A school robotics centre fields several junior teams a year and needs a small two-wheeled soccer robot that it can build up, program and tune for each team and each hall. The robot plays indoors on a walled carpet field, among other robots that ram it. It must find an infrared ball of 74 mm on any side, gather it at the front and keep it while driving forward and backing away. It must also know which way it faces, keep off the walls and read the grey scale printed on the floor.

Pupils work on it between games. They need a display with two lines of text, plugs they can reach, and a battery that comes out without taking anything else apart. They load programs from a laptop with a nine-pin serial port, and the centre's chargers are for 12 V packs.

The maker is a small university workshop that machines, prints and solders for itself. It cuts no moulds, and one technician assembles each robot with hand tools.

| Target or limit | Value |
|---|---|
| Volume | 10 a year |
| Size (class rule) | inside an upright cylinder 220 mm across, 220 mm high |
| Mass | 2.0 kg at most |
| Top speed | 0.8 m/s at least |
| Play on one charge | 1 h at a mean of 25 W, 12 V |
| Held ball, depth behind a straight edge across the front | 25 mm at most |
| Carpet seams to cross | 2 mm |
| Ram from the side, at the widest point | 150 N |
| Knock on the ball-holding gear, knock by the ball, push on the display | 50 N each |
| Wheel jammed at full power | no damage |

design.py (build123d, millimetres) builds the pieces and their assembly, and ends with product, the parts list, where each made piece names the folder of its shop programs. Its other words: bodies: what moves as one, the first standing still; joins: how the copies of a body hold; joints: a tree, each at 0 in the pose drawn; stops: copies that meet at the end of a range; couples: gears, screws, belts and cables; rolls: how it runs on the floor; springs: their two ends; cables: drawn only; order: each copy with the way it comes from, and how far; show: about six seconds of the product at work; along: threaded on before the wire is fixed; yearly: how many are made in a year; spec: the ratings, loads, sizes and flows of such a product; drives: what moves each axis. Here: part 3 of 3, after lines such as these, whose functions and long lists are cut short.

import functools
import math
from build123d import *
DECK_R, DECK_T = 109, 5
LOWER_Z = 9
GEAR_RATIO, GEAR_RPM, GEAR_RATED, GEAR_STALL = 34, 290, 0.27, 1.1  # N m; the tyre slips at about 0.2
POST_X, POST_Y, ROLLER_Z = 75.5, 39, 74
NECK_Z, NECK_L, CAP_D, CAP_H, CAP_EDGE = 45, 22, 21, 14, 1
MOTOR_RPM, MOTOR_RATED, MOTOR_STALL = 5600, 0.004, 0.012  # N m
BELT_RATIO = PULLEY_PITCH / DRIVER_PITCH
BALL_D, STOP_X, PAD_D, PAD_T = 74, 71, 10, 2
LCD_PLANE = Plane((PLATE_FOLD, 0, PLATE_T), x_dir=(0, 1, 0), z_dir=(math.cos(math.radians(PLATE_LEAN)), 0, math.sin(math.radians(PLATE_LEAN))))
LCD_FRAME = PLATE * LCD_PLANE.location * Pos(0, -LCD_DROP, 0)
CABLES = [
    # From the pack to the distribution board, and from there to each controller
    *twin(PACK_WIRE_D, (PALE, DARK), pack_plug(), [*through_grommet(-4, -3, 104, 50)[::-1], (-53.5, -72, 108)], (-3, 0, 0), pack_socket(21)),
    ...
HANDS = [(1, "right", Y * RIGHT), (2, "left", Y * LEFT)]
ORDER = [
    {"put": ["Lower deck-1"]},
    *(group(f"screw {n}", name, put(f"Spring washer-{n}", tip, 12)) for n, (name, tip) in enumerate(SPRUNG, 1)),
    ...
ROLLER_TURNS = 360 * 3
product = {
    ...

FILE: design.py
    "drives": [
        *({"joint": f"{name} wheel", "by": [f"Gearmotor-{n}", f"Gearmotor shaft-{n}"], "rated": GEAR_RATED, "peak": GEAR_STALL, "speed": 6 * GEAR_RPM, "brake": False} for n, name, out in HANDS),
        # Two motors share the roller, each with its own torque.
        *({"joint": "roller", "by": [f"Roller motor-{n}", f"Roller motor shaft-{n}"], "rated": round(MOTOR_RATED * BELT_RATIO, 4), "peak": round(MOTOR_STALL * BELT_RATIO, 4),
           "speed": round(6 * MOTOR_RPM / BELT_RATIO), "brake": False} for n, name, out in HANDS),
    ],
    "rolls": {"along": [1, 0, 0], "wheels": [[f"{name} wheel", f"Tyre-{n}"] for n, name, out in HANDS]},
    "cables": CABLES,
    "order": ORDER,
    "show": [{"move": {"roller": ROLLER_TURNS}, "seconds": 1},
             {"move": {"roll": 220, "roller": 3 * ROLLER_TURNS}, "seconds": 2},
             {"move": {"roll": 60, "roller": 4.5 * ROLLER_TURNS}, "seconds": 1.5},
             {"move": {"roll": 300, "roller": 6 * ROLLER_TURNS}, "seconds": 1.5}],
    "spec": {"grams": 1770, "size": [None, 2 * DECK_R, None], "volts": 12, "watts": 25, "run_hours": 1,
             # Another robot's knock on a bumper strip and on a post, the ball's on its stop, a push on the display, and a stalled wheel
             "loads": [{"on": "Lower deck-1", "newtons": 150, "way": [0, 1, 0], "at": [0, -DECK_R, LOWER_Z + DECK_T / 2]},
                       {"on": "Post head-1", "newtons": 50, "way": [-1, 0, 0], "at": [POST_X + CAP_D / 2, -POST_Y, ROLLER_Z]},
                       {"on": "Ball stop-1", "newtons": 50, "way": [-1, 0, 0], "at": [STOP_X - PAD_T, 0, BALL_D / 2]},
                       {"on": "Display plate-1", "newtons": 50, "way": [round(-c, 3) for c in LCD_PLANE.z_dir], "at": [round(c, 1) for c in LCD_FRAME.position]},
                       {"joint": "right wheel", "newton_metres": GEAR_STALL}]},
}
